**Kick-off: two-syringe infusion pump for research benches**

Laboratories that feed reactors, cells and microfluidic chips need a bench pump that empties two syringes at one speed for hours. It is not for patients. We plan 400 a year.

**Syringes.** From microlitre glass to 140 ml plastic: barrels 7 to 42 mm outside, plunger flanges 1 to 5 mm thick. The 140 ml size has a 38.4 mm bore and needs 121 mm of stroke.

**Delivery**
- Plunger speed 5 µm/min to 40 mm/min, in steps of 0.5 µm or less.
- 180 N of thrust, all of which may fall on one syringe.
- Lines may hang below the bench. A pull of 40 N must not draw a plunger in.
- With the power off, the plungers stay where they are.
- The user can set where a run ends, before a plunger bottoms. A blocked line must stop the pump and give a signal.

**Handling.** To reload, the user moves the drive over its full stroke by hand, in seconds. Freeing it takes less than 20 N, or the pump skids on the bench.

**Size.** At most 310 mm wide, 250 deep and 160 high, at rest and without the cord. At most 5.5 kg.

**Connections.** 115 or 230 V, 50/60 Hz, fused, with any metal case earthed. RS-232 through a 25-pin D socket. Rate and syringe bore are keyed in on the pump.

**Surroundings.** Rooms up to 35 °C. Syringes leak, so spills must not reach the electrics. Users wipe the pump with detergent or 70% ethanol.

**Making it.** We are a small instrument maker with machining, sheet-metal, finishing and assembly shops. Outside suppliers cover moulding, casting, extrusion, heat treatment, plating, springs, circuit boards and catalogue parts.

---

## One syringe can take all the thrust

I rate the drive at 209 N, 16% above the brief. The hard case is a single 140 ml syringe. With two syringes side by side, that force acts well off the drive's axis, so guidance matters as much as thrust.

The 310 mm width is the other constraint. It must hold the syringe support, 121 mm of stroke, the moving pusher and the drive.

## Choosing the drive

| Question | Option | Result |
|---|---|---|
| Motor position | In line with the screw | The drive block's front wall ends at 254 mm; a 56 mm motor brings that to 310 before any coupling or end wall. Rejected |
| | **Under the deck, with a belt** | The case stays 280 mm long |
| Belt ratio | 1:1 | 1.058 mm / 1600 = 0.66 µm a step. Too coarse |
| | **2:1** | 1.058 mm / 3200 = 0.33 µm |
| Reloading | Fixed nut, motor runs back | 121 mm at 47.6 mm/min takes 2.5 minutes. Rejected |
| | **Half nut with a release button** | The pusher slides by hand |
| Syringe drive | Two screws | Less skew, but two nuts to release and two drives to keep in step |
| | **One central screw, one pusher** | One speed by construction; the rods must resist skew |

The motor makes 400 full steps a turn, driven in quarter steps. At 90 rpm the 3/8-24 screw turns at 45 rpm and moves the pusher 47.6 mm/min.

## Fitting the stroke into 280 mm

The holder is 63 mm long and the drive block 32 mm, with 179 mm between them. The pusher takes 25 mm, its bush flanges 2 mm and two stop collars 14 mm. That leaves 138 mm of travel. The pusher's face can stand 147 mm from the holder, so a full 140 ml syringe has 26 mm left for its flanges and the part of the plunger that never enters.

## Keeping the pusher square

The syringes lie 64 mm apart. A 42 mm barrel has its axis 32 mm to one side of the screw and 23 mm above it. The moment is 209 × √(32² + 23²) = 8.2 N·m, or 4.1 N·m on each guide rod.

From this moment, the bending stress in a 5.95 mm rod is at most 4100 / 20.7 = 200 MPa, wherever the pusher stands. Cold drawn stainless carries that. A 5 mm rod would reach about 335 MPa.

The bushes in the pusher are 17 mm apart between centres, so each takes about 240 N. At a friction of 0.1, four of them add about 97 N, and the screw must push about 300 N. With thread friction of 0.15, that asks for 300 × (0.17 + 0.15 × 4.5 / cos 14.5°) / 2 = 130 N·mm at the motor before belt and bearing losses. I estimate 150 N·mm greased and 225 dry, against 270 available.

The rods are pressed into the holder and slide in the drive block, with 0.5 mm free at their ends. The thrust returns through the deck. Two 8 mm pegs under each block locate it.

## A nut that holds, and lets go

The half nut is a brass bar that slides across the pusher. A spring seats it with 14 N, rising to 16 N when the button is pressed. After 2.5 mm its window is concentric with the screw, 0.49 mm clear all round.

The thread has 29° Acme flanks. Thrust tries to lift the nut with about tan 14.5° × 2/π = 0.16 of its own value. Friction in the bore, at 0.2, resists with more, and the spring helps. This margin is thin and needs testing. The same friction makes the button's force uncertain under thrust, so the nut is meant to be released unloaded. After a stall the processor backs the screw off.

The tangent of the lead angle is 1.058 / (π × 9) = 0.037, well below thread friction, so the screw locks itself.

## Holding barrels from 7 to 42 mm

Two 90° grooves centre any barrel. A bar on a sprung post presses on both if they are of one size; it stays level, so of two unequal barrels it holds only the larger. With its wings down it takes barrels to 30 mm; turned over, it straddles larger ones. The post lifts 35 mm, which passes the turned bar over a 42 mm barrel with about 2 mm to spare. The spring gives 11 to 20 N.

A sliding plate traps the plunger flanges against the pusher, with a gap of 0.5 to 6.5 mm. Two thumb screws lock it.

## Ending a run

Slit collars on the rods set the end of travel. The motor then stalls, an encoder on its shaft stops pulsing, and a lamp signals it. The disc has 24 slots, one for every 22 µm of travel. At 5 µm/min a stall may therefore go unseen for about four minutes.

## Spills above, mains below

The electrics sit below the deck and the keypad shelf. Foam closes the belt's opening, O-rings seal the block screws and the post, and one unbroken film covers the keys. Mains parts sit on their own earthed panel behind the back wall. The control board has only low voltage. Air enters through slots in the base and leaves through six louvres.

## Materials and processes at 400 a year

| Pieces | Material | Process | What it asks of the shape |
|---|---|---|---|
| Cover | Steel DC01, 1.5 mm | Punch, bend, weld, powder coat | One thickness; holes clear of bends |
| End walls, mains panel | Steel DC01, 2 mm | Laser, powder coat | Flat outlines |
| Base | Aluminium 5052, 2 mm | Laser | Flat; 0.6 kg lighter than steel |
| Holder, drive block, pusher | Acetal | Milling | Round inside corners, lead-ins |
| Rods, lead screw, post | Stainless 303 | Turning; rods ground | Stock diameters, thread reliefs |
| Half nut | Brass C360 | Turning, then milling | A 3/8-24 Acme tap made to order |
| Plunger plate | Steel S355, 2 mm | Laser, bend, coat | Reliefs at the bends |
| Barrel clamp | Steel C45, 2.5 mm | Laser, bend, harden, coat | Generous bend radii |
| Motor bracket | Steel DC01, 2 mm | Laser, bend, zinc | Slots to tension the belt |
| Gasket; keypad and spacer | Foam; PET | Laser | Flat |
| Motor nut bars; encoder disc | Steel S235; stainless 304 | Laser; bars tapped, zinc | Flat |
| Springs; control board | Spring steel; FR4 | Coiled; etched and soldered | Seats at both ends; low voltage only |

Moulding suits the three blocks poorly. Sections this thick would sink, so they would have to become ribbed shells, with three tools for 400 sets a year.

Motor, belt, pulleys, bearings, bushes, collars, knobs, transformer, switches, sockets and fasteners are bought. Cut-outs follow their data sheets.

## Order of assembly

1. Press nuts, studs and standoffs into the cover; weld on and dress the end walls; coat.
2. Press the rods into the holder. Slide on two collars, the pusher with its nut and screw, then two more collars.
3. Add the thrust bearing and the drive block with pulley and belt. Lower the whole mechanism onto the deck's pegs and screw the holder down from below.
4. Fasten the drive block and the motor's bracket with the same four screws. The motor starts high in its slots; pass the belt over its pulley, and draw the motor down.
5. Fit the mains panel, post and spring, board and keypad; wire them.
6. Close the base with the feet, then add clamp and knob.

## Check against the brief

| Target | Verdict |
|---|---|
| Barrels 7 to 42 mm | Missed at full thrust by large barrels. All sizes fit; the bar is turned over above 30 mm, and holds only the larger of two unequal barrels. A 42 mm barrel's axis lies 14 mm above the holder's top, so full thrust tries to lift its flange end. The bar can't hold it down: 209 N × 14 mm is 2.9 N·m, and 20 N × 31.5 mm only 0.6. The holder needs a bracket that backs barrel flanges to above the axis and traps them from behind, within the 26 mm. Still to be worked out are the widths and thicknesses of the barrel flanges it must take, its fixing to the holder, and an opening that lets a 42 mm barrel in yet backs the flange of a 23 mm one, whose axis is already level with the holder's top |
| Plunger flanges 1 to 5 mm | Met: 0.5 to 6.5 mm |
| Stroke 121 mm | Met: 138 mm |
| 5 µm/min to 40 mm/min | Met at the top: 47.6 mm/min. Smoothness at 5 µm/min, 15 steps a minute, to be tested |
| Step 0.5 µm | 0.33 µm on average; evenness of the quarter steps to be tested |
| Thrust 180 N on one syringe | Missed on barrels over about 25 mm. Two equal barrels share the bar's force, so each is held only while its axis lies less than 0.3 N·m / 180 N = 1.7 mm above the holder's top. Without the flange bracket, 180 N × 14 mm = 2.5 N·m lifts a 42 mm barrel against the bar's 0.6. Missed too on bores under about 3.8 mm: there 180 N gives 16 MPa or more, which can burst glass, so the current limit must keep the thrust lower. The drive is rated 209 N; to be tested, dry as well as greased. The rods' bending lets the loaded side lag by an estimated few tenths of a millimetre, which delays the start of flow |
| 40 N pull on a plunger | Missed: suction pulls the barrel toward the pusher as hard, and under the bar friction holds at most about 0.2 × (20 + 28) = 10 N, so the flange bracket must take the pull. The plunger's hold is to be tested; it relies on the grip of the thumb screws, and of the set screws that keep the pulley on the lead screw. The plate's notches also let narrow flanges through: under about 7.5 mm across on a 7 mm barrel, and 32 mm on a 42 mm one; those need a slotted insert behind the plate, up to 6.5 − 5 = 1.5 mm thick. Still to be worked out are its slots, which depend on the plungers' stems, and its seat for a 42 mm barrel, whose axis lies only 3 mm below the plate's top edge |
| Holds without power | The thread locks itself; that the half nut stays seated under thrust is to be tested |
| Set end of run; blocked line | Collars and encoder provided. Rated 1200 N·mm at 2 A, the motor gives up to 1200 × 0.75 / 2 = 450 near standstill at the driver's 0.75 A. A greased drive can then stall at about 450 / 150 = 3 times its rated thrust, so the strength of rods, nut and blocks at a stall, the collars' grip and the signal are to be tested; the signal is slow at the lowest speeds. Such a stall on one 42 mm barrel bends the rods to 3 × 200 = 600 MPa, and a collar set on one rod alone bends them further, while cold drawn 303 yields from about 400. The current limit must therefore protect the rods on every bore. On a bore under 7 mm, 3 × 209 = 627 N gives about 16 MPa or more and can burst a glass syringe; the processor therefore limits the motor's current by the keyed bore and the speed, to values still to be found by test, and won't start on a bore that has none. Whether the drive's friction leaves a limit low enough for the finest syringes is to be tested too |
| Hand reset, under 20 N | Met with the nut unloaded: 16 N. Missed under full thrust: 14 + (0.2 − 0.16) × 209 = 22 N at the start of the press, before friction on the thread's flanks. The processor must back the screw off after every run, not only after a stall; the force is then to be tested |
| 310 × 250 × 160 mm | Met with the clamp down and no syringes: 280 × 227 × 142 mm, over knob and rear fittings. Two 30 mm barrels raise the knob to about 175 mm |
| 5.5 kg | Estimated at 4.5 to 5 kg; to be weighed |
| 115/230 V, fused, earthed | Provided; earth and insulation to be tested. The fixed cord has a NEMA 5-15 plug, so many 230 V sites need another; pumps for these leave set to 230 V, with a local earthed plug on a cord of the same 6.2 mm, which the cord grip needs |
| RS-232, 25-pin | Socket provided; communication to be tested |
| Keyed rate and bore | 16 keys and a four-digit display provided; the processor's program is to be tested |
| 35 °C, spills, ethanol | To be tested |

The model below lacks the flange bracket and the insert. I will not release the pump without them, nor before the current limits are found.

design.py (build123d, millimetres) builds the pieces and their assembly, and ends with product, the parts list, where each made piece names the folder of its shop programs. Its other words: bodies: what moves as one, the first standing still; joins: how the copies of a body hold; joints: a tree, each at 0 in the pose drawn; after: joints that move first; holds_by: the pair that keeps a setting, or hand, or load; stops: copies that meet at the end of a range; couples: gears, screws, belts and cables; followers: pushed along until they touch; springs: their two ends; cables: drawn only; order: each copy with the way it comes from, and how far; show: about six seconds of the product at work; comes_out: pulls right out; in_place: wound, tied or threaded where it sits; yearly: how many are made in a year; spec: the ratings, loads, sizes and flows of such a product; turn: leaves its place by turning. Part 1 of 2:

FILE: design.py
"""Two-syringe laboratory infusion pump: a stepper, a belt and a lead screw drive one pusher against both plungers."""
from math import asin, cos, pi, radians, sin, tan

from build123d import *


# Case: x along the screw from the holder end, y from the back wall to the keypad, z from the bench
LENGTH, DEPTH, FOOT_H, PLATE_T = 280, 222, 12, 2
SHEET_T, BEND_R, DRESS_R = 1.5, 1.5, 1.5
BOTTOM = FOOT_H + PLATE_T
DECK, DECK_W = BOTTOM + 76, 131
RISER_H, RISER_LEAN, SHELF_SLOPE, NOSE_LEAN = 34, 18, 9, 12
RISER_FOOT = (DECK_W + RISER_H * tan(radians(RISER_LEAN)), DECK - RISER_H)
NOSE = (DEPTH, RISER_FOOT[1] - (DEPTH - RISER_FOOT[0]) * tan(radians(SHELF_SLOPE)))
CHIN = (DEPTH - (NOSE[1] - BOTTOM) * tan(radians(NOSE_LEAN)), BOTTOM)
CASE_CORNERS = [(0, BOTTOM), (0, DECK), (DECK_W, DECK), RISER_FOOT, NOSE, CHIN]
FLANGE_W, FLANGE_NECK, FLANGE_TAB = 24, 10, 25  # return flanges that carry the base
FOOT_INSET, BASE_INSET, CLINCH_D = 13, 1.5, 5.4
FEET = [(x, y) for x in (FOOT_INSET, LENGTH - FOOT_INSET) for y in (FOOT_INSET, CHIN[0] - FOOT_INSET)]
VENT, VENTS = (30, 2), [(x, y + 8 * k) for x, y in ((170, 36), (225, 124)) for k in range(7)]  # air inlets, clear of the mains parts
DECK_EARTHS, BASE_EARTH, STUD_D = [(25, 42), (41, 42)], (45, 100), 4  # one for the cord alone, one for the bonding wires; each on a bare pad
TOOTHED_T, TAG_T, LOCK_T = 0.5, 0.75, 0.9
M4_CLEAR, M5_CLEAR = 4.5, 5.5

# Back wall and mains panel, as (x, z)
LOUVRE_L, LOUVRE_W, LOUVRE_H = 24, 7.5, 3
LOUVRES = [(x, 48 + 12.7 * row) for x in (204.5, 243) for row in range(3)]
DSUB, DSUB_CUT, DSUB_LEAN, DSUB_POSTS, POST_HOLE = (224.5, 29), (43.6, 11.4), 10, 47.04, 3.1  # DB-25 rear mounting, IEC 60807-3: 42.5 over its round corners
WINDOW_AT, WINDOW = (34.5, 51.5), (45, 44)
PANEL_AT, PANEL = (82, 52), (148, 68)
PANEL_SCREWS = [(x, z) for x in (15, 149) for z in (24, 78)]
ROCKER, ROCKER_CUT = (34, 63), (19.4, 13)
SELECTOR, SELECTOR_HOLE, SELECTOR_FLATS = (47.5, 40), 12.7, 11.7
CORD, CORD_D, CORD_HOLE, CORD_FLATS = (20.5, 40), 6.2, 12, 10.8
TRANSFORMER, TRANSFORMER_FEET, FUSE, PANEL_EARTH = (103, 45), 72, (45, 25), (130, 77)
PANEL_STUDS = [(TRANSFORMER[0] + side * TRANSFORMER_FEET / 2, TRANSFORMER[1]) for side in (-1, 1)] + [FUSE]

# Mains switch: a sprung plunger in the rocker slides over a contact blade, which tips on the middle terminal; z out of the panel
ROCKER_PIVOT, ROCKER_TILT, ROCKER_R, ROCKER_SKIRT = 1, 10, 8.3, 2
ROCKER_STOP = ROCKER_PIVOT - ROCKER_R * sin(asin(ROCKER_SKIRT / ROCKER_R) + radians(ROCKER_TILT))  # ledges that end the rocker's travel
CHAMBER_L, CHAMBER_W, CHAMBER_FLOOR, TERMINAL, CONTACT_X = 16.9, 5.2, -11, (0.8, 4.8), 7
STEM_D, STEM_L, STEM_SEAT, PLUNGER_D, PLUNGER_L, PLUNGER_PLAY, PLUNGER_RANGE = 4.6, 7.8, 0.8, 3, 5, 0.1, (-0.5, 1)
TOGGLE_OD, TOGGLE_WIRE, TOGGLE_COILS, TOGGLE_FREE, TOGGLE_L, TOGGLE_RATE = 2.8, 0.35, 7, 8.5, 5.5, 1.5  # the plunger's spring
BLADE_L, BLADE_W, BLADE_T, BLADE_TILT, BLADE_NOTCH, BLADE_PLAY = 15, 4.8, 0.5, 15, 0.6, 0.1
PLUNGER_TOP = STEM_SEAT - TOGGLE_L
NOSE_ARM = PLUNGER_L - PLUNGER_D / 2 - PLUNGER_TOP
FULCRUM = ROCKER_PIVOT - (NOSE_ARM * cos(radians(ROCKER_TILT + BLADE_TILT)) + PLUNGER_D / 2 + BLADE_T) / cos(radians(BLADE_TILT))

# Keypad shelf, as (x, distance down the slope)
KEYPAD_AT, KEYPAD, FILM_T = (LENGTH / 2, 44), (228, 60), 0.15
SPACER_T, KEY_FIELD = 0.2, (20, 11)  # the spacer keeps the film off the highest switch
KEY_PITCH, KEY_ROWS = 22.7, (52, 65.5)
KEY_HOLE, KEY_TRAVEL = (15, 11), 0.25
KEYS = [(44 + group + KEY_PITCH * k, s) for group, count in ((0, 2), (81, 6)) for k in range(count) for s in KEY_ROWS]
DISPLAY, DISPLAY_CUT = (205, 29.5), (50, 19)
LAMPS, LAMP_CUT = [(47.5, 24.5), (47.5, 34.5), (73, 34.5), (110, 24.5), (110, 34.5), (144, 24.5), (144, 34.5)], (4, 2)
DISPLAY_HOLE, LAMP_HOLE, DISPLAY_LIFT, LAMP_LIFT = (52, 21), 3.4, 1.8, 4.6  # display and lamps stand up in the shelf, just under the film
STANDOFF_D, STANDOFF_H = 4.2, 10
STANDOFFS = [(x, 20) for x in (93.5, 166, 244)] + [(KEYS[k][0] + KEY_PITCH / 2, sum(KEY_ROWS) / 2) for k in (0, 4, 8, 12)]
BOARD_AT, BOARD, BOARD_T, BOARD_HOLE = (LENGTH / 2, 37), (224, 70), 1.6, 3.2
SOCKETS = {"power": (102, 8), "serial": (160, 7), "encoder": (222, 7), "motor": (241, 7)}  # under the board

# Mechanism: y from its middle plane, heights from the deck
MID, BACK, FRONT = 60, -57, 67
HOLDER_X, HOLDER_L, HOLDER_H = 66, 63, 34.5
VEE_Y, VEE_DEPTH, EDGE_BREAK = 32, 16, 1
STEP_L, STEP_DEPTH, STEP_H, STEP_R = 38, 2.5, 12, 6
SPARE_HOLE, SPARE_DEPTH = (-10, 28.5), 5  # M3 for a barrel flange bracket
DRIVE_X, DRIVE_L, DRIVE_H, DRIVE_TOP = 245, 32, 51, 54
POCKET_FROM, POCKET, POCKET_R, POCKET_H = 9, (20.5, 38), 6.5, 41.5  # room for the pulley
GASKET_W, GASKET_T, GASKET_R, GASKET_PLAY, GASKET_SEAT = 3.5, 2, 6, 0.5, 1.4  # keeps spills out of the belt's way
HOLDER_SCREWS = [(x, y) for x in (-53, -14) for y in (-20, 20)]
DRIVE_SCREWS = [(x, y) for x in (13, 26) for y in (-30, 40)]
HOLDER_PEGS, DRIVE_PEGS = ([(x, y) for y in (-44, 54)] for x in (-HOLDER_L / 2, 19.5))  # they locate the blocks and take the thrust
PEG_D, PEG_H, PIT_D, PIT_DEPTH = 8, 0.9, 8.3, 1.2  # a pit takes a peg, or the O-ring round a screw
BLOCK_TAP, THUMB_TAP, TAP_RUNOUT, TAP_DRILL, LEAD_IN = 15, 12, 2, {3: 2.5, 4: 3.3}, 0.4
ROD_D, ROD_Y, ROD_Z, ROD_PLAY, ROD_CHAMFER = 6, 47.5, 11.5, 0.05, 0.7  # cold drawn bar, ground
ROD_SEAT, ROD_PRESS_D = 10, 5.9  # pressed into the holder, and free to grow in the drive block
ROD_L = DRIVE_X - HOLDER_X + 2 * ROD_SEAT - 0.5
BUSH_D, BUSH_L, FLANGED_L, BUSH_RIM_D, BUSH_RIM_T = 10, 6, 10, 14, 2
BUSH_SEAT = BUSH_D - 0.1  # 1 % of strain in the acetal
BEARING_D, BEARING_L, BEARING_OUT, RACE_T = 14, 5, 2, 1.5  # thrust ball bearing F6-14M
BEARING_SEAT_D, BEARING_SEAT = BEARING_D + 0.5, BEARING_L - BEARING_OUT  # the bush behind it centres the screw
SCREW_D, SCREW_PITCH, SCREW_Z = 9.525, 25.4 / 24, 25.5  # 3/8-24, greased
ACME_ANGLE, ACME_ROOT = 29, 0.38  # one form for screw and nut; the flat at the screw's root leaves play for the nut's teeth
SCREW_L, SCREW_BAND, THREAD_CHAMFER, JOURNAL_CHAMFER = DRIVE_X - BEARING_OUT - HOLDER_X - 0.5, 2, 0.8, 0.5
JOURNAL_D, JOURNAL_TAIL, JOURNAL_DRIVE, FLAT_DEPTH, FLAT_L = 5.97, 6.5, 28, 0.5, 6
PUSHER_X, PUSHER_L, PUSHER_LOW, PUSHER_BEVEL, EAR_STEP, EAR_STEP_H = 101, 25, 1.5, 4, 2, 13
REBATE_R, REBATE_DEPTH = 1.5, 1  # room for the plate's bends
SCREW_CLEAR_D, ROD_CLEAR_D, BUSH_LIP = 10.5, 7, 1.5  # the lip keeps the rear bushes in
NUT_D, NUT_PLAY, NUT_TAIL, BUTTON_OUT, RELEASE = 15, 0.1, 35, 4.5, 2.5
NUT_DRILL, NUT_BORE_L, REAM_SHORT, NUT_CHAMFER = 14.5, NUT_TAIL + RELEASE - BACK, 0.5, 1
# After a stall the processor backs the screw off, so that the button works against the spring alone
SPRING_OD, SPRING_WIRE, SPRING_COILS, SPRING_FREE, SPRING_SEAT_D, SPRING_SEAT = 9, 0.8, 12, 52, 9.5, 27
SPRING_L = SPRING_SEAT + RELEASE
EAR_H, EAR_L, EAR_PLAY, EAR_R, THUMB_AT = 12, 26.5, 0.15, 2, (7.5, 45)
PLATE_LOW, PLATE_GAP, PLATE_SHUT, PLATE_OPEN = 4.5, 1.5, -1, 5  # it traps plunger flanges 0.5 to 6.5 thick
EAR_Y = -BACK - EAR_STEP + EAR_PLAY + PLATE_T
EAR_SLOT_AT, EAR_SLOT_L = PLATE_GAP + THUMB_AT[0] + (PLATE_SHUT + PLATE_OPEN) / 2, PLATE_OPEN - PLATE_SHUT + 4
NOTCH_DEPTH, NOTCH_ANGLE, NOTCH_R, ARCH_R, ARCH_IN, SCREW_SLOT_W, RELIEF = 35, 60, 1, 9, 10, 12, 3.5
COLLAR_D, COLLAR_L, COLLAR_CHAMFER, SLIT_W, SLIT_PAST = 16, 7, 0.4, 0.8, 2.5
COLLAR_SCREW_Y, COLLAR_SEAT, COLLAR_HEAD_D, COLLAR_CLEAR = 5.3, 2, 4.8, 2.7
CLAMP_W, CLAMP_T, CLAMP_R, CLAMP_LIFT, CLAMP_TIP, CLAMP_SLOT, CLAMP_SLOT_ENDS = 15, 2.5, 4, 2, 17.5, 8, (9, 16.5)
CLAMP_X, CLAMP_Z = HOLDER_X - HOLDER_L / 2, DECK + HOLDER_H + CLAMP_LIFT
CLAMP_LINE = [(VEE_Y - VEE_DEPTH - CLAMP_LIFT, 0), (VEE_Y, -VEE_DEPTH - CLAMP_LIFT), (VEE_Y + CLAMP_TIP, CLAMP_TIP - VEE_DEPTH - CLAMP_LIFT)]
POST_D, POST_PLAY, POST_TRAVEL, POST_WAY, WIPER_SEAT = 8, 0.1, 35, 8.8, (12.5, 1.4)  # the sprung post that carries the clamp
CLIP_GROOVE, STUB_L, STUB_RELIEF = (6, 0.75), 9, (3.8, 1.5)  # for an E-clip DIN 6799, and M5 for the knob
CLAMP_SPRING_OD, CLAMP_SPRING_WIRE, CLAMP_SPRING_COILS, CLAMP_SPRING_FREE, CLAMP_SPRING_L = 13, 0.9, 15, 102, 58  # 11 to 20 N, too little to tilt the pump; it seats on a bare pad, which earths the post
POST_SHANK = CLAMP_Z - DECK + SHEET_T + POST_TRAVEL
POST_STEP, POST_HEAD = (10.5, CLAMP_SPRING_L - POST_TRAVEL), (14, 2)  # the step guides the spring and ends the lift

# Drive under the deck
BELT_PITCH, BELT_W, BELT_C, BIG_TEETH, SMALL_TEETH = 2, 10, 69.7, 40, 20
PULLEY_X, HUB_L, PULLEY_L = DRIVE_X + POCKET_FROM + 0.05, 7, 20
BELT_X = PULLEY_X + (HUB_L + PULLEY_L) / 2
FLAT_AT = PULLEY_X + HUB_L / 2 - DRIVE_X + BEARING_OUT
BELT_WAY_X, BELT_WAY = 264.5, (18, 28)  # it also lets a key reach the pulley's set screws
MOTOR_X, MOTOR_Z = 247, DECK + SCREW_Z - BELT_C
MOTOR_W, MOTOR_L, MOTOR_FLANGE, MOTOR_HOLES, MOTOR_PILOT, SHAFT_D, SHAFT_L = 56.4, 56, 5, 47.14, 38.1, 6.35, 21  # NEMA 23
SLACKEN, TIGHTEN, NUT_BAR_W, NUT_BAR_T = 5, 1.5, 10, 3  # the motor rises far enough for the belt to pass its pulley's flange
BRACKET_W, BRACKET_Y, BRACKET_L, BRACKET_R, BRACKET_BELOW, BRACKET_CORNER = 86, 5, 30, 2, 30, 6
BRACKET_H = DECK - SHEET_T - MOTOR_Z
DISC_D, DISC_T, DISC_BORE, DISC_SLOTS, DISC_SLOT, DISC_TRACK = 42, 0.5, SHAFT_D + 0.1, 24, (3.5, 1.5), 18
SENSOR_SCREWS, SENSOR_CLINCH_D = [(32, side * 9.5) for side in (-1, 1)], 4.2  # beside the shaft, where tensioning leaves the track in the beam

FORWARD, BACKWARD = PUSHER_X - BUSH_RIM_T - COLLAR_L - HOLDER_X, DRIVE_X - COLLAR_L - PUSHER_X - PUSHER_L
ON = (Align.CENTER, Align.CENTER, Align.MIN)
UNDER = (Align.CENTER, Align.CENTER, Align.MAX)
FACE = Plane((0, 0, 0), x_dir=(0, -1, 0), z_dir=(-1, 0, 0))  # looks toward the holder
SHELF = Plane((0, *RISER_FOOT), x_dir=(1, 0, 0), z_dir=(0, sin(radians(SHELF_SLOPE)), cos(radians(SHELF_SLOPE))))


def tapped(d, depth):
    """What drill and tap take out of a blind hole."""
    with BuildPart() as hole:
        Cylinder(d / 2, depth, align=UNDER)
        Cylinder(TAP_DRILL[d] / 2, depth + TAP_RUNOUT, align=UNDER)
    return hole.part


def seat(d, depth):
    """A reamed blind bore with its lead-in."""
    with BuildPart() as bore:
        Cylinder(d / 2, depth, align=UNDER)
        Cone(d / 2, d / 2 + LEAD_IN, LEAD_IN, align=UNDER)
    return bore.part


def case_section():
    with BuildSketch() as section:
        Polygon(*CASE_CORNERS[::-1], align=None)
        fillet(section.vertices().sort_by_distance(RISER_FOOT)[1:], BEND_R + SHEET_T)
        fillet(section.vertices().sort_by_distance(RISER_FOOT)[0], BEND_R)
    return section.sketch


def louvre_hood():  # the louvre tool leaves flat slopes
    with BuildPart() as hood:
        with BuildSketch(Plane.YZ):
            Polygon((-LOUVRE_W / 2, 0), (LOUVRE_W / 2, 0), (-LOUVRE_W / 2, LOUVRE_H), align=None)
        extrude(amount=LOUVRE_L / 2, both=True)
        with BuildSketch(Plane.XZ):
            Trapezoid(LOUVRE_L, LOUVRE_H, 45, align=(Align.CENTER, Align.MIN))
        extrude(amount=LOUVRE_W, both=True, mode=Mode.INTERSECT)
    return hood.part


def dee(width, height):
    """The outline of a D-subminiature shell, wide side up."""
    with BuildSketch() as outline:
        Trapezoid(width, height, 90 - DSUB_LEAN, rotation=180)
        fillet(outline.vertices(), height / 4)
    return outline.sketch


def make_cover():
    section, hood, socket = case_section(), louvre_hood(), dee(*DSUB_CUT)
    with BuildPart() as cover:
        with BuildSketch(Plane.YZ.offset(PLATE_T)):
            add(section)
            offset(amount=-SHEET_T, mode=Mode.SUBTRACT)
        extrude(amount=LENGTH - 2 * PLATE_T)
        with BuildSketch(Plane.XY.offset(BOTTOM)):  # open underside
            with Locations((LENGTH / 2, FLANGE_W)):
                Rectangle(LENGTH, CHIN[0] - 2 * FLANGE_W, align=(Align.CENTER, Align.MIN))
                Rectangle(LENGTH - 2 * FLANGE_TAB, CHIN[0] - FLANGE_W - FLANGE_NECK, align=(Align.CENTER, Align.MIN))
            with Locations(*FEET):
                Circle(CLINCH_D / 2)
        extrude(amount=SHEET_T, mode=Mode.SUBTRACT)
        with BuildSketch(Plane.XZ):  # back wall
            with Locations(WINDOW_AT):
                Rectangle(*WINDOW)
            with Locations(*PANEL_SCREWS):
                Circle(M4_CLEAR / 2)
            with Locations(DSUB):
                add(socket)
                with GridLocations(DSUB_POSTS, 0, 2, 1):
                    Circle(POST_HOLE / 2)
        extrude(amount=-SHEET_T, mode=Mode.SUBTRACT)
        with Locations(Plane.XZ), Locations(*LOUVRES):
            add(hood)
        with Locations(Plane.XZ.offset(-SHEET_T)), Locations(*LOUVRES):
            add(hood, mode=Mode.SUBTRACT)
        with BuildSketch(Plane.XY.offset(DECK)):  # deck
            with Locations(*BLOCK_SCREWS):
                Circle(M4_CLEAR / 2)
            with Locations(*DECK_EARTHS):
                Circle(STUD_D / 2)
            with Locations((BELT_WAY_X, MID)):
                Rectangle(*BELT_WAY)
            with Locations((CLAMP_X, MID)):
                Circle(POST_WAY / 2)
        extrude(amount=-SHEET_T, mode=Mode.SUBTRACT)
        with Locations((0, 0, DECK)), Locations(*PEGS):  # half-sheared
            Cylinder(PEG_D / 2, PEG_H, align=ON)
            with Locations((0, 0, -SHEET_T)):
                Hole(PEG_D / 2, PEG_H)
        with BuildSketch(SHELF):
            with Locations(*KEYS):
                SlotOverall(*KEY_HOLE)
            with Locations(DISPLAY):
                Rectangle(*DISPLAY_HOLE)
            with Locations(*LAMPS):
                Circle(LAMP_HOLE / 2)
            with Locations(*STANDOFFS):
                Circle(STANDOFF_D / 2)
        extrude(amount=-SHEET_T, mode=Mode.SUBTRACT)
    return cover.part


def end_wall(outside):
    section = case_section()
    with BuildPart() as wall:
        extrude(section, amount=PLATE_T, dir=(0, 0, 1))
        fillet(wall.faces().sort_by(Axis.Z)[outside].edges(), DRESS_R)  # the dressed corner seam
    return wall.part


def make_left_wall():
    return end_wall(0)


def make_right_wall():
    return end_wall(-1)


def make_base():
    with BuildPart() as base:
        with BuildSketch():
            with Locations((LENGTH / 2, CHIN[0] / 2)):
                RectangleRounded(LENGTH - 2 * BASE_INSET, CHIN[0] - 2 * BASE_INSET, 3)
            with Locations(*FEET):
                Circle(M4_CLEAR / 2, mode=Mode.SUBTRACT)
            with Locations(*VENTS):
                SlotOverall(*VENT, mode=Mode.SUBTRACT)
            with Locations(BASE_EARTH):
                Circle(STUD_D / 2, mode=Mode.SUBTRACT)
        extrude(amount=PLATE_T)
    return base.part


def make_mains_panel():
    cord_hole, selector_hole = double_dee(CORD_HOLE, CORD_FLATS), double_dee(SELECTOR_HOLE, SELECTOR_FLATS)
    with BuildPart() as panel:
        with BuildSketch():
            with Locations(PANEL_AT):
                RectangleRounded(*PANEL, 2)
            with Locations(ROCKER):
                Rectangle(*ROCKER_CUT, mode=Mode.SUBTRACT)
            with Locations(SELECTOR):
                add(selector_hole, mode=Mode.SUBTRACT)
            with Locations(CORD):
                add(cord_hole, mode=Mode.SUBTRACT)
        extrude(amount=-PLATE_T)
        with Locations(*PANEL_SCREWS):
            Hole(CLINCH_D / 2)
        with Locations(*PANEL_STUDS, PANEL_EARTH):
            Hole(STUD_D / 2)
    return panel.part


def double_dee(across, flats):
    with BuildSketch() as outline:
        Circle(across / 2)
        Rectangle(flats, across, mode=Mode.INTERSECT)
    return outline.sketch


def make_keypad():
    """One unbroken film, printed on its back but for the windows of display and lamps."""
    with BuildPart() as keypad:
        with BuildSketch():
            with Locations(KEYPAD_AT):
                RectangleRounded(*KEYPAD, 1)
        extrude(amount=FILM_T)
    return keypad.part


def make_keypad_spacer():
    with BuildPart() as spacer:
        with BuildSketch():
            with Locations(KEYPAD_AT):
                RectangleRounded(*KEYPAD, 1)
            with Locations(DISPLAY):
                Rectangle(*DISPLAY_CUT, mode=Mode.SUBTRACT)
            with Locations(*LAMPS):
                Rectangle(*LAMP_CUT, mode=Mode.SUBTRACT)
            with Locations(*KEYS):
                RectangleRounded(*KEY_FIELD, 1, mode=Mode.SUBTRACT)
        extrude(amount=SPACER_T)
    return spacer.part


def make_board():
    with BuildPart() as board:
        with BuildSketch():
            with Locations(BOARD_AT):
                Rectangle(*BOARD)
            with Locations(*STANDOFFS):
                Circle(BOARD_HOLE / 2, mode=Mode.SUBTRACT)
        extrude(amount=BOARD_T)
    return board.part


def make_holder():
    """Origin: on the deck, in the middle of the face that the barrel flanges bear on."""
    m3, m4, rod, bush = tapped(3, SPARE_DEPTH), tapped(4, BLOCK_TAP), seat(ROD_PRESS_D, ROD_SEAT), seat(BUSH_SEAT, BUSH_L + 1)
    with BuildPart() as holder:
        with BuildSketch(Plane.YZ):
            Polygon((BACK, 0), (FRONT, 0), (-BACK, HOLDER_H), (BACK + EDGE_BREAK, HOLDER_H), (BACK, HOLDER_H - EDGE_BREAK), align=None)
            with Locations((-VEE_Y, HOLDER_H), (VEE_Y, HOLDER_H)):
                RegularPolygon(VEE_DEPTH, 4, mode=Mode.SUBTRACT)  # 90 degree grooves for syringe barrels
        extrude(amount=-HOLDER_L)
        with BuildSketch(Plane.XY.offset(HOLDER_H)):  # side steps
            with GridLocations(0, 2 * (-BACK - STEP_DEPTH + 2 * STEP_R), 1, 2):
                RectangleRounded(2 * (STEP_L + 1), 4 * STEP_R, STEP_R)
        extrude(amount=-STEP_H, mode=Mode.SUBTRACT)
        for side in (-1, 1):
            with Locations(Plane((SPARE_HOLE[0], side * (-BACK - STEP_DEPTH), SPARE_HOLE[1]), z_dir=(0, side, 0))):
                add(m3, mode=Mode.SUBTRACT)
        with Locations(Plane.YZ):
            with Locations((-ROD_Y, ROD_Z), (ROD_Y, ROD_Z)):
                add(rod, mode=Mode.SUBTRACT)
            with Locations((0, SCREW_Z)):
                add(bush, mode=Mode.SUBTRACT)
        with Locations((-HOLDER_L / 2, 0, 0)):
            Hole(POST_D / 2)
            Hole(WIPER_SEAT[0] / 2, WIPER_SEAT[1])
        with Locations(*HOLDER_SCREWS):
            add(m4, rotation=(180, 0, 0), mode=Mode.SUBTRACT)
        with Locations(*HOLDER_SCREWS, *HOLDER_PEGS):
            Hole(PIT_D / 2, PIT_DEPTH)
    return holder.part


def make_drive_block():
    """Origin: on the deck, in the middle of the face toward the pusher."""
    m4, rod, bush = tapped(4, BLOCK_TAP), seat(ROD_D, ROD_SEAT), seat(BUSH_SEAT, BUSH_L + 1)
    with BuildPart() as block:
        with BuildSketch(Plane.YZ):
            Polygon((BACK, 0), (FRONT, 0), (DRIVE_TOP, DRIVE_H), (BACK, DRIVE_H), align=None)
        extrude(amount=DRIVE_L)
        with BuildSketch():
            with Locations((POCKET_FROM + POCKET[0] / 2, 0)):
                RectangleRounded(*POCKET, POCKET_R)
        extrude(amount=POCKET_H, mode=Mode.SUBTRACT)
        with BuildSketch():  # the gasket's recess
            with Locations((POCKET_FROM - GASKET_W - GASKET_PLAY, 0)):
                RectangleRounded(2 * DRIVE_L, POCKET[1] + 2 * (GASKET_W + GASKET_PLAY), GASKET_R, align=(Align.MIN, Align.CENTER))
        extrude(amount=GASKET_SEAT, mode=Mode.SUBTRACT)
        with Locations(FACE):
            with Locations((-ROD_Y, ROD_Z), (ROD_Y, ROD_Z)):
                add(rod, mode=Mode.SUBTRACT)
            with Locations((0, SCREW_Z)):
                Hole(BEARING_SEAT_D / 2, BEARING_SEAT)
            with Locations((0, SCREW_Z, -BEARING_SEAT)):
                add(bush, mode=Mode.SUBTRACT)
        with Locations(*DRIVE_SCREWS):
            add(m4, rotation=(180, 0, 0), mode=Mode.SUBTRACT)
        with Locations(*DRIVE_SCREWS, *DRIVE_PEGS):
            Hole(PIT_D / 2, PIT_DEPTH)
    return block.part


def make_gasket():
    """Origin: as the drive block's."""
    with BuildPart() as gasket:
        with BuildSketch():
            with Locations((DRIVE_L, 0)):
                RectangleRounded(DRIVE_L - POCKET_FROM + GASKET_W, POCKET[1] + 2 * GASKET_W, GASKET_R, align=(Align.MAX, Align.CENTER))
            with Locations((POCKET_FROM + POCKET[0] / 2, 0)):
                RectangleRounded(*POCKET, POCKET_R, mode=Mode.SUBTRACT)
        extrude(amount=GASKET_T)
    return gasket.part


def make_pusher():
    """Origin: at deck height, in the middle of the face that pushes the plungers."""
    side, step, m4, bush = -BACK, -BACK - EAR_STEP, tapped(4, THUMB_TAP), seat(BUSH_SEAT, PUSHER_L - BUSH_LIP)
    half = [(side - PUSHER_BEVEL, PUSHER_LOW), (side, PUSHER_LOW + PUSHER_BEVEL), (side, DRIVE_H - EAR_STEP_H), (step, DRIVE_H - EAR_STEP_H),
            (step, DRIVE_H + EAR_STEP - PUSHER_BEVEL), (side - PUSHER_BEVEL, DRIVE_H)]
    with BuildPart() as pusher:
        with BuildSketch(Plane.YZ):
            Polygon(*half, *[(-y, z) for y, z in half[::-1]], align=None)
            with Locations((-ROD_Y, ROD_Z), (ROD_Y, ROD_Z)):
                Circle(ROD_CLEAR_D / 2, mode=Mode.SUBTRACT)
            with Locations((0, SCREW_Z)):
                Circle(SCREW_CLEAR_D / 2, mode=Mode.SUBTRACT)
        extrude(amount=PUSHER_L)
        with BuildSketch(Plane.XZ.offset(step), Plane.XZ.offset(-step)):
            with Locations((0, DRIVE_H)):
                SlotOverall(2 * EAR_STEP_H, 2 * REBATE_R, rotation=90)
        extrude(amount=REBATE_DEPTH, both=True, mode=Mode.SUBTRACT)
        with Locations(FACE), Locations((-ROD_Y, ROD_Z), (ROD_Y, ROD_Z)):
            add(bush, mode=Mode.SUBTRACT)
        with Locations(Plane((PUSHER_L / 2, side, SCREW_Z), z_dir=(0, 1, 0))):
            Hole(NUT_DRILL / 2, NUT_BORE_L)
            Hole(NUT_D / 2, NUT_BORE_L - REAM_SHORT)
        with Locations(*[Plane((THUMB_AT[0], way * step, THUMB_AT[1]), z_dir=(0, way, 0)) for way in (-1, 1)]):
            add(m4, mode=Mode.SUBTRACT)
    return pusher.part


def make_half_nut():
    """Release button and half nut in one: z runs to the button, the screw lies along x."""
    with BuildPart() as nut:
        with Locations((0, 0, -NUT_TAIL)):
            Cylinder((NUT_D - NUT_PLAY) / 2, NUT_TAIL - BACK + BUTTON_OUT, align=ON)
            chamfer(nut.edges().filter_by(GeomType.CIRCLE), NUT_CHAMFER)
            Cylinder(SPRING_SEAT_D / 2, SPRING_SEAT, align=ON, mode=Mode.SUBTRACT)
        with BuildSketch(Plane.YZ):  # 3/8-24 Acme thread, and the window that frees it
            Circle(SCREW_D / 2)
            with Locations((0, RELEASE)):
                Circle(SCREW_CLEAR_D / 2)
        extrude(amount=NUT_D, both=True, mode=Mode.SUBTRACT)
    return nut.part


def make_nut_spring():
    return ring(SPRING_OD, SPRING_OD - 2 * SPRING_WIRE, SPRING_L)


def make_guide_rod():
    with BuildPart() as rod:
        Cylinder((ROD_D - ROD_PLAY) / 2, ROD_L, align=ON)
        chamfer(rod.edges().filter_by(GeomType.CIRCLE), ROD_CHAMFER)
    return rod.part


def make_lead_screw():
    """Origin: the thrust shoulder; z runs toward the pulley."""
    with BuildPart() as screw:
        Cylinder(SCREW_D / 2, SCREW_L, align=UNDER)
        chamfer(screw.faces().sort_by(Axis.Z)[0].edges(), THREAD_CHAMFER)
        with Locations((0, 0, JOURNAL_DRIVE)):
            Cylinder(JOURNAL_D / 2, JOURNAL_DRIVE + SCREW_L + JOURNAL_TAIL, align=UNDER)
        chamfer(screw.faces().sort_by(Axis.Z)[0].edges() + screw.faces().sort_by(Axis.Z)[-1].edges(), JOURNAL_CHAMFER)
        with Locations((0, FLAT_DEPTH - JOURNAL_D / 2, FLAT_AT)):
            Box(JOURNAL_D, 1, FLAT_L, align=(Align.CENTER, Align.MAX, Align.CENTER), mode=Mode.SUBTRACT)
    return screw.part


def notch():
    """For a plunger's stem; its mouth lies on y = 0."""
    half = NOTCH_DEPTH * tan(radians(NOTCH_ANGLE / 2))
    with BuildSketch() as vee:
        Polygon((0, -NOTCH_DEPTH), (half, 0), (-half, 0), align=None)
        fillet(vee.vertices().sort_by(Axis.Y)[0], NOTCH_R)
    return vee.sketch


def make_plunger_plate():
    """Origin: at deck height, in the middle of the face that traps the plunger flanges."""
    inside, ear_low, vee = EAR_Y - PLATE_T, DRIVE_H - EAR_H, notch()
    with BuildPart() as plate:
        with BuildSketch(Plane.XY.offset(ear_low)):  # the ears
            with Locations((-PLATE_T, 0)):
                RectangleRounded(2 * EAR_L, 2 * EAR_Y, EAR_R + PLATE_T, align=(Align.MIN, Align.CENTER))
                Rectangle(EAR_L, -4 * BACK, align=(Align.MIN, Align.CENTER), mode=Mode.INTERSECT)
            RectangleRounded(2 * EAR_L, 2 * inside, EAR_R, align=(Align.MIN, Align.CENTER), mode=Mode.SUBTRACT)
        extrude(amount=EAR_H)
        with BuildSketch(Plane.YZ):
            with Locations((0, PLATE_LOW)):
                Rectangle(-2 * BACK, ear_low - RELIEF - PLATE_LOW, align=(Align.CENTER, Align.MIN))
                Rectangle(2 * (inside - RELIEF), ear_low - PLATE_LOW, align=(Align.CENTER, Align.MIN))
        extrude(amount=-PLATE_T)
        with BuildSketch(Plane.YZ):
            with Locations((-VEE_Y, DRIVE_H), (VEE_Y, DRIVE_H)):
                add(vee)
            with GridLocations(2 * (ROD_Y + ARCH_IN), 0, 2, 1):
                RectangleRounded(4 * ARCH_IN, 2 * (ROD_Z + ARCH_R), ARCH_R)  # clears the collars
            SlotCenterToCenter(2 * SCREW_Z, SCREW_SLOT_W, rotation=90)
        extrude(amount=-PLATE_T, mode=Mode.SUBTRACT)
        with BuildSketch(Plane.XZ):
            with Locations((EAR_SLOT_AT, THUMB_AT[1])):
                SlotOverall(EAR_SLOT_L, M4_CLEAR)
        extrude(amount=-2 * BACK, both=True, mode=Mode.SUBTRACT)
    return plate.part


def make_barrel_clamp():
    """Origin: under the middle; both wings lie in the grooves, and it is turned over for barrels over 30 mm."""
    shoulder, vee, tip = (Vector(0, *corner) for corner in CLAMP_LINE)
    wing = (tip - vee).length
    with BuildPart() as clamp:
        with BuildSketch(Plane.YZ):
            top = [(y + dy * CLAMP_T, z + dz * CLAMP_T) for (y, z), (dy, dz) in zip(CLAMP_LINE, ((tan(pi / 8), 1), (0, 2 ** 0.5), (-sin(pi / 4), cos(pi / 4))))]
            section = Polygon((0, 0), *CLAMP_LINE, *top[::-1], (0, CLAMP_T), align=None)
            for corner, radius in ((CLAMP_LINE[0], CLAMP_R), (top[0], CLAMP_R + CLAMP_T), (CLAMP_LINE[1], CLAMP_R + CLAMP_T), (top[1], CLAMP_R)):
                section = fillet(section.vertices().sort_by_distance(corner)[0], radius)
        extrude(amount=CLAMP_W / 2, both=True)
        with BuildSketch(Plane(vee, x_dir=(1, 0, 0), z_dir=(0, -1, 1))):  # outer flank: round tip and slot
            with Locations((0, wing - CLAMP_W / 2)):
                Rectangle(CLAMP_W, CLAMP_W, align=(Align.CENTER, Align.MIN))
                Circle(CLAMP_W / 2, mode=Mode.SUBTRACT)
            SlotOverall(2 * CLAMP_SLOT_ENDS[1], CLAMP_SLOT, rotation=90)
        extrude(amount=CLAMP_T + CLAMP_R, mode=Mode.SUBTRACT)
        with BuildSketch(Plane(vee, x_dir=(1, 0, 0), z_dir=(0, 1, 1))):  # inner flank
            SlotOverall(2 * CLAMP_SLOT_ENDS[0], CLAMP_SLOT, rotation=90)
        extrude(amount=CLAMP_T + CLAMP_R, mode=Mode.SUBTRACT)
        mirror(about=Plane.XZ)
        Hole(M5_CLEAR / 2)
    return clamp.part


def make_post():
    """Origin: the shoulder that carries the clamp."""
    with BuildPart() as post:
        Cylinder((POST_D - POST_PLAY) / 2, POST_SHANK, align=UNDER)
        with Locations((0, 0, -POST_SHANK)):
            Cylinder(POST_STEP[0] / 2, POST_STEP[1], align=UNDER)
        with Locations((0, 0, -POST_SHANK - POST_STEP[1])):
            Cylinder(POST_HEAD[0] / 2, POST_HEAD[1], align=UNDER)
        Cylinder(5 / 2, STUB_L, align=ON)
        chamfer(post.faces().sort_by(Axis.Z)[-1].edges(), JOURNAL_CHAMFER)
        for z, (across, width) in ((-CLAMP_LIFT, CLIP_GROOVE), (0, STUB_RELIEF)):
            with BuildSketch(Plane.XY.offset(z)):
                Circle(POST_D)
                Circle(across / 2, mode=Mode.SUBTRACT)
            extrude(amount=width, mode=Mode.SUBTRACT)
    return post.part


def make_clamp_spring():
    return ring(CLAMP_SPRING_OD, CLAMP_SPRING_OD - 2 * CLAMP_SPRING_WIRE, CLAMP_SPRING_L)


def motor_slots():
    """They tension the belt."""
    with BuildSketch() as slots:
        with Locations((0, (SLACKEN - TIGHTEN) / 2)):
            SlotCenterToCenter(SLACKEN + TIGHTEN, MOTOR_PILOT + 0.2, rotation=90)
            with GridLocations(MOTOR_HOLES, MOTOR_HOLES, 2, 2):
                SlotCenterToCenter(SLACKEN + TIGHTEN, M4_CLEAR, rotation=90)
    return slots.sketch


def make_motor_bracket():
    """Origin: the middle of the motor's face."""
    slots = motor_slots()
    with BuildPart() as bracket:
        with BuildSketch(Plane.XZ.offset(-BRACKET_Y)):
            with Locations((0, BRACKET_H)):
                RectangleRounded(2 * BRACKET_L, 2 * BRACKET_H + BRACKET_BELOW, BRACKET_R + PLATE_T, align=(Align.MIN, Align.MAX))
                Rectangle(BRACKET_L, BRACKET_H + BRACKET_BELOW, align=(Align.MIN, Align.MAX), mode=Mode.INTERSECT)
            with Locations((PLATE_T, BRACKET_H - PLATE_T)):
                RectangleRounded(2 * BRACKET_L, 2 * BRACKET_H + BRACKET_BELOW, BRACKET_R, align=(Align.MIN, Align.MAX), mode=Mode.SUBTRACT)
        extrude(amount=BRACKET_W / 2, both=True)
        fillet(bracket.edges().filter_by(Axis.X).group_by(Axis.Z)[0], BRACKET_CORNER)
        with BuildSketch(Plane.YZ):
            add(slots)
            with Locations(*SENSOR_SCREWS):
                Circle(SENSOR_CLINCH_D / 2)
        extrude(amount=PLATE_T, mode=Mode.SUBTRACT)
        with BuildSketch(Plane.XY.offset(BRACKET_H)):
            with Locations(*[(DRIVE_X - MOTOR_X + x, y) for x, y in DRIVE_SCREWS]):
                Circle(M4_CLEAR / 2)
            with Locations((BELT_WAY_X - MOTOR_X - BELT_WAY[0] / 2, 0)):
                Rectangle(BRACKET_L, BELT_WAY[1], align=(Align.MIN, Align.CENTER))
        extrude(amount=-PLATE_T, mode=Mode.SUBTRACT)
    return bracket.part


def make_nut_bar():  # takes two motor screws, so that the belt is tensioned from the open side of the bracket
    with BuildPart() as bar:
        with BuildSketch():
            SlotCenterToCenter(MOTOR_HOLES, NUT_BAR_W)
        extrude(amount=NUT_BAR_T)
        with GridLocations(MOTOR_HOLES, 0, 2, 1):
            Hole(4 / 2)
    return bar.part


def make_encoder_disc():
    with BuildPart() as disc:
        with BuildSketch():
            Circle(DISC_D / 2)
            Circle(DISC_BORE / 2, mode=Mode.SUBTRACT)
            with PolarLocations(DISC_TRACK, DISC_SLOTS):
                SlotOverall(*DISC_SLOT, mode=Mode.SUBTRACT)
        extrude(amount=-DISC_T)
    return disc.part



def ring(outside, bore, height, align=ON):
    with BuildPart() as part:
        Cylinder(outside / 2, height, align=align)
        Hole(bore / 2)
    return part.part


def pin(across, height):
    with BuildPart() as part:
        Cylinder(across / 2, height, align=ON)
    return part.part


def pan_screw(d, length, head, height):
    with BuildPart() as screw:
        Cylinder(head / 2, height, align=ON)
        fillet(screw.faces().sort_by(Axis.Z)[-1].edges(), height * 0.55)
        Cylinder(d / 2, length, align=UNDER)
        with Locations((0, 0, height)), PolarLocations(0, 2, 45, 180):
            Box(d, d / 5, height * 0.6, align=UNDER, mode=Mode.SUBTRACT)
    return screw.part


def cap_screw(d, length, head, key):
    with BuildPart() as screw:
        Cylinder(head / 2, d, align=ON)
        chamfer(screw.faces().sort_by(Axis.Z)[-1].edges(), d / 10)
        Cylinder(d / 2, length, align=UNDER)
        with BuildSketch(Plane.XY.offset(d)):
            RegularPolygon(key / 2, 6, major_radius=False)
        extrude(amount=-d * 0.55, mode=Mode.SUBTRACT)
    return screw.part


def set_screw(d):
    with BuildPart() as screw:
        Cylinder(d / 2, 5, align=UNDER)
        chamfer(screw.faces().sort_by(Axis.Z)[0].edges(), d / 9)
        with BuildSketch():
            RegularPolygon(d / 4, 6, major_radius=False)
        extrude(amount=-2, mode=Mode.SUBTRACT)
    return screw.part


def hexagon(flats, bore, height):
    with BuildPart() as nut:
        with BuildSketch():
            RegularPolygon(flats / 2, 6, major_radius=False)
            Circle(bore / 2, mode=Mode.SUBTRACT)
        extrude(amount=height)
    return nut.part


def clinch(d, shank, across):
    with BuildPart() as nut:
        Cylinder(across / 2, d / 2, align=ON)
        Cylinder(shank / 2, 0.9, align=UNDER)
        Hole(d / 2)
    return nut.part


def make_flanged_bush():
    with BuildPart() as bush:
        Cylinder(BUSH_RIM_D / 2, BUSH_RIM_T, align=ON)
        Cylinder(BUSH_D / 2, FLANGED_L - BUSH_RIM_T, align=UNDER)
        Hole(ROD_D / 2)
        chamfer(bush.faces().sort_by(Axis.Z)[0].edges() + bush.faces().sort_by(Axis.Z)[-1].edges(), 0.3)
    return bush.part


def make_thrust_bearing():
    with BuildPart() as bearing:
        Cylinder(BEARING_D / 2, RACE_T, align=ON)
        Cylinder(BEARING_D / 2 - 0.3, BEARING_L - RACE_T, align=ON)
        Hole(ROD_D / 2 + 0.1)
    return bearing.part


def make_collar():
    """The slit opens toward +y, and the screw goes in from +x."""
    with BuildPart() as collar:
        Cylinder(COLLAR_D / 2, COLLAR_L, align=ON)
        chamfer(collar.edges().filter_by(GeomType.CIRCLE), COLLAR_CHAMFER)
        Hole(ROD_D / 2)
        with Locations((0, -ROD_D / 2 - SLIT_PAST, 0)):
            Box(SLIT_W, COLLAR_D, COLLAR_L, align=(Align.CENTER, Align.MIN, Align.MIN), mode=Mode.SUBTRACT)
        with Locations(Plane.YZ), Locations((COLLAR_SCREW_Y, COLLAR_L / 2)):
            Hole(1.25)
            Cylinder(COLLAR_CLEAR / 2, COLLAR_D, align=ON, mode=Mode.SUBTRACT)
            with Locations((0, 0, COLLAR_SEAT)):
                Cylinder(COLLAR_HEAD_D / 2, COLLAR_D, align=ON, mode=Mode.SUBTRACT)
    return collar.part


def make_clip():
    with BuildPart() as clip:
        with BuildSketch():
            Circle(6)
            Circle(CLIP_GROOVE[0] / 2, mode=Mode.SUBTRACT)
            Rectangle(6, 5.2, align=(Align.MIN, Align.CENTER), mode=Mode.SUBTRACT)
        extrude(amount=0.7)
    return clip.part


def o_ring(bore, cord):
    with BuildPart() as seal:
        Torus((bore + cord) / 2, cord / 2)
    return seal.part


def make_foot():
    with BuildPart() as foot:
        Cone(8.5, 10, FOOT_H, align=UNDER)
        fillet(foot.faces().sort_by(Axis.Z)[0].edges(), 3)
        with Locations(Plane((0, 0, -FOOT_H), z_dir=(0, 0, -1))):
            CounterBoreHole(4.3 / 2, 4.5, FOOT_H - 3.4)
    return foot.part


def knob(neck, neck_h, head, head_h, dome, d, length):
    """A knurled plastic head, moulded on a stud or, if the length is negative, on a tapped insert."""
    with BuildPart() as part:
        with BuildSketch(Plane.XZ):
            with BuildLine():
                Polyline((0, head_h + dome), (0, -length), (d / 2, -length), (d / 2, 0), (neck / 2 - 1, 0), (neck / 2, 1), (neck / 2, neck_h), (head / 2, neck_h), (head / 2, head_h))
                TangentArc((0, head_h + dome), (head / 2, head_h), tangent=(1, 0))
            make_face()
        revolve()
        with Locations((0, 0, neck_h)), PolarLocations(head / 2, 2 * round(head)):
            Box(0.6, 0.6, head_h - neck_h - 0.7, rotation=(0, 0, 45), align=ON, mode=Mode.SUBTRACT)
    return part.part


def tooth_radius(teeth):
    return teeth * BELT_PITCH / (2 * pi) - 0.254


def pulley(teeth, bore, hub, flange, thread):
    """The hub's end lies on z = 0, and the set screws point along -y and -x."""
    with BuildPart() as part:
        Cylinder(hub / 2, HUB_L, align=ON)
        with BuildSketch(Plane.XY.offset(HUB_L)):
            Circle(tooth_radius(teeth))
            with PolarLocations(tooth_radius(teeth) - 0.15, teeth):
                Circle(0.6, mode=Mode.SUBTRACT)
        extrude(amount=PULLEY_L - HUB_L)
        with Locations((0, 0, HUB_L), (0, 0, PULLEY_L - 1)):
            Cylinder(flange / 2, 1, align=ON)
        Hole(bore / 2)
        with Locations(*[Plane((0, 0, HUB_L / 2), z_dir=way) for way in ((0, -1, 0), (-1, 0, 0))]):
            Cylinder(thread / 2, hub, align=ON, mode=Mode.SUBTRACT)
    return part.part


def make_belt():
    big, small = tooth_radius(BIG_TEETH), tooth_radius(SMALL_TEETH)
    lean = asin((big - small) / BELT_C)
    with BuildPart() as belt:
        with BuildSketch():
            for grow, mode in ((0.63, Mode.ADD), (0, Mode.SUBTRACT)):
                upper = ((big + grow) * cos(lean), -(big + grow) * sin(lean))
                lower = ((small + grow) * cos(lean), -BELT_C - (small + grow) * sin(lean))
                with BuildLine():
                    Line(lower, upper)
                    ThreePointArc(upper, (0, big + grow), (-upper[0], upper[1]))
                    Line((-upper[0], upper[1]), (-lower[0], lower[1]))
                    ThreePointArc((-lower[0], lower[1]), (0, -BELT_C - small - grow), lower)
                make_face(mode=mode)
        extrude(amount=BELT_W / 2, both=True)
    return belt.part


def make_motor():
    with BuildPart() as motor:
        Box(MOTOR_W, MOTOR_W, MOTOR_L, align=UNDER)
        chamfer(motor.edges().filter_by(Axis.Z), 4)
        Cylinder(MOTOR_PILOT / 2, 1.6, align=ON)
        Hole(SHAFT_D / 2 + 0.05, 7)
        with Locations((0, 0, -MOTOR_FLANGE)), GridLocations(MOTOR_HOLES, MOTOR_HOLES, 2, 2):
            Hole(5.1 / 2)
            Cylinder(4.8, MOTOR_L, align=UNDER, mode=Mode.SUBTRACT)
    return motor.part


def make_motor_shaft():
    with BuildPart() as shaft:
        with Locations((0, 0, SHAFT_L)):
            Cylinder(SHAFT_D / 2, SHAFT_L + 6.9, align=UNDER)
        with Locations((0, FLAT_DEPTH - SHAFT_D, SHAFT_L)):
            Box(SHAFT_D, SHAFT_D, 15, align=UNDER, mode=Mode.SUBTRACT)
    return shaft.part


def make_fork_sensor():
    """Origin: on the bracket, at the motor's axis."""
    with BuildPart() as sensor:
        with Locations((DISC_TRACK + 6, 0, 0)):
            Box(17, 6.4, 10.5, align=ON)
        with Locations((DISC_TRACK + 1, 0, PULLEY_X - DISC_T / 2 - MOTOR_X - PLATE_T)):
            Box(9, 6.4, 3, mode=Mode.SUBTRACT)
        with BuildSketch():
            with Locations((SENSOR_SCREWS[0][0], 0)):
                SlotOverall(25.4, 6.4, rotation=90)
            with Locations(*SENSOR_SCREWS):
                Circle(1.6, mode=Mode.SUBTRACT)
        extrude(amount=2.5)
    return sensor.part

def make_rocker_housing():
    with BuildPart() as housing:
        with BuildSketch():
            RectangleRounded(21, 15, 1)
        extrude(amount=2)
        chamfer(housing.faces().sort_by(Axis.Z)[-1].edges(), 0.5)
        Box(18.9, 12.7, 12.5, align=UNDER)
        with BuildSketch(Plane.XZ):  # snap wedges
            Polygon((9.4, -PLATE_T + 0.4), (9.4, -8), (10.15, -PLATE_T - 0.6), align=None)
            mirror(about=Plane.YZ)
        extrude(amount=3, both=True)
        with Locations((0, 0, ROCKER_STOP)):
            Box(CHAMBER_L, 11.3, 10, align=ON, mode=Mode.SUBTRACT)
        Box(CHAMBER_L, CHAMBER_W, -CHAMBER_FLOOR, align=UNDER, mode=Mode.SUBTRACT)
        with Locations((0, 0, ROCKER_PIVOT)):
            Cylinder(0.65, 12.2, rotation=(90, 0, 0), mode=Mode.SUBTRACT)
        with Locations((0, 0, -12.5), (CONTACT_X, 0, -12.5)):
            Box(*TERMINAL, 7.5, align=UNDER)
        with BuildSketch(Plane.XZ):  # the blade's rest, its fulcrum and the fixed contact; the terminals are one with the housing
            with Locations(*[(x, CHAMBER_FLOOR) for x in (-CONTACT_X, 0, CONTACT_X)]):
                Rectangle(TERMINAL[0], -CHAMBER_FLOOR, align=(Align.CENTER, Align.MIN))
            with Locations(*[Location((0, FULCRUM), side * BLADE_TILT) for side in (-1, 1)]):
                Rectangle(2 * CHAMBER_L, CHAMBER_L, align=(Align.CENTER, Align.MIN), mode=Mode.SUBTRACT)
        extrude(amount=CHAMBER_W / 2, both=True)
        with Locations((0, 0, FULCRUM)), GridLocations(0, CHAMBER_W, 1, 2):  # horns in the blade's notches
            Box(TERMINAL[0], CHAMBER_W - BLADE_W + 2 * (BLADE_NOTCH - BLADE_PLAY), 4 * BLADE_T)
    return housing.part


def make_rocker():
    with BuildPart() as rocker:
        with BuildSketch(Plane.XZ):
            Circle(ROCKER_R)
            Polygon((0, 1.8), (-ROCKER_R, 3.3), (-ROCKER_R, -ROCKER_SKIRT), (ROCKER_R, -ROCKER_SKIRT), (ROCKER_R, 3.3), align=None, mode=Mode.INTERSECT)
        extrude(amount=5.5, both=True)
        Cylinder(0.6, 12.1, rotation=(90, 0, 0))
        Cylinder(STEM_D / 2, STEM_L, align=UNDER)
        with Locations((0, 0, STEM_SEAT)):
            Cylinder((PLUNGER_D + PLUNGER_PLAY) / 2, STEM_SEAT + STEM_L, align=UNDER, mode=Mode.SUBTRACT)
    return rocker.part


def make_switch_plunger():
    with BuildPart() as plunger:
        Cylinder(PLUNGER_D / 2, PLUNGER_L - PLUNGER_D / 2, align=UNDER)
        with Locations((0, 0, PLUNGER_D / 2 - PLUNGER_L)):
            Sphere(PLUNGER_D / 2)
    return plunger.part


def make_contact_blade():
    with BuildPart() as blade:
        with BuildSketch():
            Rectangle(BLADE_L, BLADE_W)
            with GridLocations(0, BLADE_W, 1, 2):
                Rectangle(TERMINAL[0] + 4 * BLADE_PLAY, 2 * BLADE_NOTCH, mode=Mode.SUBTRACT)
        extrude(amount=BLADE_T)
    return blade.part


def make_selector():
    with BuildPart() as selector:
        with BuildSketch(Plane.XZ):
            Polygon((0, -3), (0, -16), (5.9, -16), (6.8, -PLATE_T - 0.1), (6.25, -PLATE_T - 0.1), (6.25, 0), (8, 0), (8, 1.5), (7.5, 2), (3.5, 2), (3.5, -3), align=None)
        revolve()
        with GridLocations(SELECTOR_FLATS - 0.2 + 4, 0, 2, 1):  # flats, against turning
            Box(4, 16, 16, align=UNDER, mode=Mode.SUBTRACT)
        with Locations((0, 0, -16)), GridLocations(6, 6, 2, 2):
            Box(0.8, 2.8, 6, align=UNDER)
    return selector.part


def make_selector_dial():
    with BuildPart() as dial:
        Cylinder(3.45, 5, align=UNDER)
        Box(5, 1.4, 2, rotation=(0, 0, -40), align=UNDER, mode=Mode.SUBTRACT)
    return dial.part


def make_cord_bush():
    head, neck = double_dee(15, CORD_FLATS + 2.4), double_dee(CORD_HOLE + 1, CORD_FLATS - 0.2)
    with BuildPart() as bush:
        Cylinder(CORD_HOLE / 2 - 0.1, 2.5, align=UNDER)
        with Locations((0, 0, -2.5)):
            Cone(CORD_HOLE / 2 - 0.9, CORD_HOLE / 2 + 0.5, 7.1, align=UNDER)
        extrude(neck, amount=10, both=True, mode=Mode.INTERSECT)
        extrude(head, amount=6.4)
        fillet(bush.faces().sort_by(Axis.Z)[-1].edges(), 2)
        Hole(3)
    return bush.part


def make_transformer():
    with BuildPart() as transformer:
        with BuildSketch():
            RectangleRounded(TRANSFORMER_FEET + 12, 24, 3)
            with GridLocations(TRANSFORMER_FEET, 0, 2, 1):
                Circle(M4_CLEAR / 2, mode=Mode.SUBTRACT)
        extrude(amount=1)
        Box(57, 24, 49, align=ON)  # EI 57 core in its frame
        with Locations((0, 0, 25)):
            Box(37, 46, 28)  # bobbin
    return transformer.part


def make_fuse_holder():
    with BuildPart() as holder:
        with Locations((11, 0, 0)):
            Box(34, 11, 1, align=ON)
        with Locations((18, 0, 0)):
            Box(24, 11, 13, align=ON)
        Hole(M4_CLEAR / 2)
    return holder.part


def make_earth_tag():
    with BuildPart() as tag:
        with BuildSketch():
            Circle(4)
            Rectangle(8, 2.8, align=(Align.MIN, Align.CENTER))
            Circle(4.3 / 2, mode=Mode.SUBTRACT)
        extrude(amount=TAG_T)
        with Locations(Plane.YZ.offset(7)), Locations((0, 2.15)):
            Cylinder(2.15, 10, align=ON)
    return tag.part


def make_dsub_shell():
    shell, cavity = dee(39.4, 7.9), dee(38.4, 7.1)
    with BuildPart() as part:
        with BuildSketch():
            RectangleRounded(53, 12.5, 1)
        extrude(amount=-1)
        with GridLocations(DSUB_POSTS, 0, 2, 1):
            Cylinder(2.5, 4, align=UNDER)
            Hole(2.845 / 2)
        extrude(shell, amount=6)
        extrude(cavity, amount=6, both=True, mode=Mode.SUBTRACT)
    return part.part


def make_dsub_insert():
    face = dee(38.4, 7.1)
    with BuildPart() as part:
        extrude(face, amount=6.2, both=True)
        with Locations(*[((k - 12) * 2.77 / 2, 1.42 * (-1) ** k, 6.2) for k in range(25)]):
            Hole(0.7, 4)
    return part.part


def make_jack_post():
    head = hexagon(4.75, 2.845, 5)
    with BuildPart() as post:
        add(head)
        Cylinder(2, 1, align=ON)
        Cylinder(2.845 / 2, 6, align=UNDER)
    return post.part


def make_plug():
    with BuildPart() as plug:
        for z, width, height in ((0, 22, 23), (15, 22, 21), (26, 13, 12)):
            with BuildSketch(Plane.XY.offset(z)):
                RectangleRounded(width, height, 5)
        loft(ruled=True)
        Cylinder(4.2, 46, align=ON)
        with Locations(*[(0, 0, 27.5 + 4 * k) for k in range(5)]):
            Cylinder(5.2, 2.4, align=ON)
    return plug.part


def make_plug_pins():  # NEMA 5-15P
    with BuildPart() as pins:
        with Locations((0, 5.2, 0)), GridLocations(12.7, 0, 2, 1):
            Box(1.52, 6.35, 17.5, align=UNDER)
        with Locations((0, -6.7, 0)):
            Cylinder(4.75 / 2, 20.6, align=UNDER)
    return pins.part
